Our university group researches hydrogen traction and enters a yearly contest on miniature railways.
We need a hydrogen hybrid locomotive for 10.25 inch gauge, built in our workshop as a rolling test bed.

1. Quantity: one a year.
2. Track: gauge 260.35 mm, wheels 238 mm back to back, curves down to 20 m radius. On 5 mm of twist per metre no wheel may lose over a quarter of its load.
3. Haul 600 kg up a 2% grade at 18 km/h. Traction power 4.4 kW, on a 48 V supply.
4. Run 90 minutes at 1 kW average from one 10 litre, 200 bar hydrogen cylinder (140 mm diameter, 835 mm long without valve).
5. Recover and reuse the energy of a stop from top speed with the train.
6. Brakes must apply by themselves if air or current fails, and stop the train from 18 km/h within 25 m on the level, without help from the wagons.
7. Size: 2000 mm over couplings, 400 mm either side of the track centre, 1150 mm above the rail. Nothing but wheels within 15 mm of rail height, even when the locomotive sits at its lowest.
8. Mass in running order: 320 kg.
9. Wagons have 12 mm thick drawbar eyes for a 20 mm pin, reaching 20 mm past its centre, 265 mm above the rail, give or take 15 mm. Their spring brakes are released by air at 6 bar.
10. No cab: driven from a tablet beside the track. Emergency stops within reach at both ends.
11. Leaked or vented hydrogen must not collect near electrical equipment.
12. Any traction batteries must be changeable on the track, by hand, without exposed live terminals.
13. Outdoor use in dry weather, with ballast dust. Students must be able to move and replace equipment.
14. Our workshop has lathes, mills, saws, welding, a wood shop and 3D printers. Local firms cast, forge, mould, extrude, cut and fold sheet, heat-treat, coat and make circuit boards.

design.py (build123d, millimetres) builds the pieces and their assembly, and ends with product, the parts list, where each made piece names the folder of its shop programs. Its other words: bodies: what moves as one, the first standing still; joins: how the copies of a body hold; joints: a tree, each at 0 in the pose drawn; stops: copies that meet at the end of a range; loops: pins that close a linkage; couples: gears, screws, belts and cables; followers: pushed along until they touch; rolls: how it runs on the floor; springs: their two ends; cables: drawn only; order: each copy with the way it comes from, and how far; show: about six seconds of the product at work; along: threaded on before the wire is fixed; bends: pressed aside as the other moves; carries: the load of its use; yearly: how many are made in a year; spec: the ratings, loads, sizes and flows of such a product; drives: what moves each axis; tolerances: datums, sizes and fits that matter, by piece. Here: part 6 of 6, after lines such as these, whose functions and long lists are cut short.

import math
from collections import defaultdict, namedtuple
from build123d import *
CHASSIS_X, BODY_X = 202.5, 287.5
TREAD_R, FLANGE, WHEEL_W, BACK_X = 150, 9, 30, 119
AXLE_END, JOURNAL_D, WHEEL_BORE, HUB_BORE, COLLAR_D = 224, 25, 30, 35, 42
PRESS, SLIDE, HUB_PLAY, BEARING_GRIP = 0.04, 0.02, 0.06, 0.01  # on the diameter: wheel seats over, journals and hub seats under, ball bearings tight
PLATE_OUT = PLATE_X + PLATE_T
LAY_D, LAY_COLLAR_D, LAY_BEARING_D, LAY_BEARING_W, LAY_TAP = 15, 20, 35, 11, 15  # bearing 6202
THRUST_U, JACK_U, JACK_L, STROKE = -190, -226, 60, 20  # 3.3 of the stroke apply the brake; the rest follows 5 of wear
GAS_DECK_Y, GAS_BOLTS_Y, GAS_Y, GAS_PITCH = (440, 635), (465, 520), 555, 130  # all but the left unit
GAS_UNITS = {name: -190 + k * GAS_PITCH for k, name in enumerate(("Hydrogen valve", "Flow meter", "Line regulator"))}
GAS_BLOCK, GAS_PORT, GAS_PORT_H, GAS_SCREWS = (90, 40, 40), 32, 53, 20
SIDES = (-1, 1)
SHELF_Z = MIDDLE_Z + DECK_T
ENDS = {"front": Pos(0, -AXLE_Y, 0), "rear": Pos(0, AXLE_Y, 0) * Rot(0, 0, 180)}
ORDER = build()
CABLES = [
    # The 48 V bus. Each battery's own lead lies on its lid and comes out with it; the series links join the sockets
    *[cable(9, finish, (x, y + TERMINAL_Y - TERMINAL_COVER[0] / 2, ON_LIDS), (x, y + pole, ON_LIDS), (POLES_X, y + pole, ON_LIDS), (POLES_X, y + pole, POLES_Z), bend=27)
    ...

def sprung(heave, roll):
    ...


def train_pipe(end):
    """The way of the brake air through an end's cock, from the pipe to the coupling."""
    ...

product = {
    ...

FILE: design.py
    # Supply rails, drivers and the cables that reach them:
    #   Bus 48 V, 150 A lasting and 300 A peak, 25 mm2: four batteries in series, then the isolator. Each battery has covered posts, a 200 A fuse
    #     on its plus post and a touch-safe plug on the right rail; with the plugs drawn, no part of the string has more than 12 V.
    #     On the bus hang the contactor, the supercapacitors' two-way converter and the fuse box, so that controls and compressor run before the contactor closes.
    #   Isolator: one pole for each source (battery, supercapacitors, fuel cell's converter). With it off the bus, the 24 V and the mains
    #     are dead, the gas is shut and the brakes are on. The supercapacitors' plus is fused and capped at its terminal.
    #   Charging socket, 30 A: through its own 40 A fuse to the battery's side of the isolator, so the batteries charge with that locked off.
    #   Fuse box: 30 A from the fuel cell's converter, 60 A to the inverter, 7.5 A to the auxiliary converter.
    #   Fuel cell 20-36 V, 55 A: 10 mm2 pair to its converter. The computer has a lead to each of the two.
    #   Motor controller: alone behind the contactor. The resistor across the contactor charges its capacitors, and the diode gives
    #     braking current a way back when it opens. The computer commands it over CAN; the interlock board enables it.
    #   Supercapacitors' converter, 80 A: on the same CAN line, and it reads the module's monitor. The computer holds the module at 40 V, which leaves
    #     58 kJ of room, and sets its current with the motors', up to 3.2 kW each way. Above 57 V on the bus the controller cuts its braking current back,
    #     and the computer applies the friction brakes.
    #   Motors 36 V, 75 A and 150 A peak: one channel of the controller and one 16 mm2 pair each. Encoders: the controller's inputs.
    #   Controls 24 V, 3.5 A: auxiliary converter to the router and the interlock board, and on to computer, lamps, valves and sensors.
    #   Stop loop: both contacts of both stop buttons, hydrogen detector and the computer's watchdog hold the board's two force-guided relays.
    #     Each breaks one side of the contactor, the controller's enable, the inverter's enable, both hydrogen valves and the brake valve.
    #   Drive relay: the pressure switch and the charging socket's contact hold it, and it feeds contactor, controller's enable and brake valve.
    #     So the compressor can fill an empty receiver, but nothing drives without air or with a charger plugged in.
    #   Brake valve: also behind a contact of the computer, which so applies the brakes in service; a reset leaves them on.
    #     It feeds both brake cylinders and the train pipe through a choke, and vents them. The pipe ends in a cock and an open coupling under each
    #     end beam, for the wagons' spring brakes; a parted hose lets out more than the choke gives, and so brakes both halves.
    #   Mains 230 V, 2.5 A and 14 A at the start: inverter to the compressor's terminal box, three cores; the inverter's earth is bonded to body and chassis.
    #   Air 0.6 to 0.8 MPa: the pressure switch opens under 0.5 MPa, before the brakes drag. The levelling unit fills and vents each axle's
    #     side tank, by the mean of its two height sensors, to mid travel: about 0.4 MPa. Both springs of an axle have the same pressure on twisted track.
    #   Hydrogen 200, 5 and 0.6 bar: each of the two lower stages has a relief valve with its own vent pipe, the first one ahead of the shut-off valve.
    # A lead of several cores is one cable, and most of the ties that fix the leads to the slots are left out
    "cables": CABLES,
    "order": ORDER,
    "show": [{"move": {"front brake": STROKE, "rear brake": STROKE, **sprung(0, 0)}, "seconds": 0.4}, {"move": {"front brake": 0, "rear brake": 0}, "seconds": 0.5},
             {"move": {"roll": 1000}, "seconds": 2.2}, {"move": sprung(8, 0), "seconds": 0.4}, {"move": sprung(8, 1.5), "seconds": 0.4},
             {"move": sprung(0, 0), "seconds": 0.4}, {"move": {"roll": 0}, "seconds": 1.5},
             {"move": {"front brake": STROKE, "rear brake": STROKE}, "seconds": 0.4}],
    "carries": [{"on": ["Coupler-2"], "newtons": 1440, "way": [0, 1, 0]}],  # both motors' peak pull
    "tolerances": {
        "Wheel": {"features": [{"at": [0, WHEEL_BORE / 2, WHEEL_W / 2], "size": "JS7"}]},
        "Axle": {"features": [{"at": [0, d / 2, s * z], "size": "js6", "ra": 0.8} for s in SIDES for d, z in ((WHEEL_BORE + PRESS, BACK_X + WHEEL_W / 2), (JOURNAL_D - SLIDE, CHASSIS_X))]},
        "Layshaft": {"features": [{"at": [0, (LAY_D + BEARING_GRIP) / 2, s * (PLATE_OUT - LAY_BEARING_W / 2)], "size": "js5", "ra": 0.8} for s in SIDES]},
        "Layshaft housing": {"features": [{"at": [0, (LAY_BEARING_D - BEARING_GRIP) / 2, s * (PLATE_OUT - LAY_BEARING_W / 2)], "size": "JS7"} for s in SIDES]},
    },
    "spec": {"grams": 320000, "size": [670, 1808, 1010], "volts": 48, "watts": 4400, "use": "vehicle, outdoor",
             "flows": [{"of": "hydrogen", "bar": 5, "bore": 2.5, "in": [GAS_UNITS["Line regulator"] + GAS_PORT, GAS_Y, SHELF_Z + GAS_PORT_H - 3],
                        "out": [GAS_UNITS["Hydrogen valve"] - GAS_PORT, GAS_Y, SHELF_Z + GAS_PORT_H - 3]}, *map(train_pipe, ENDS)]},
}
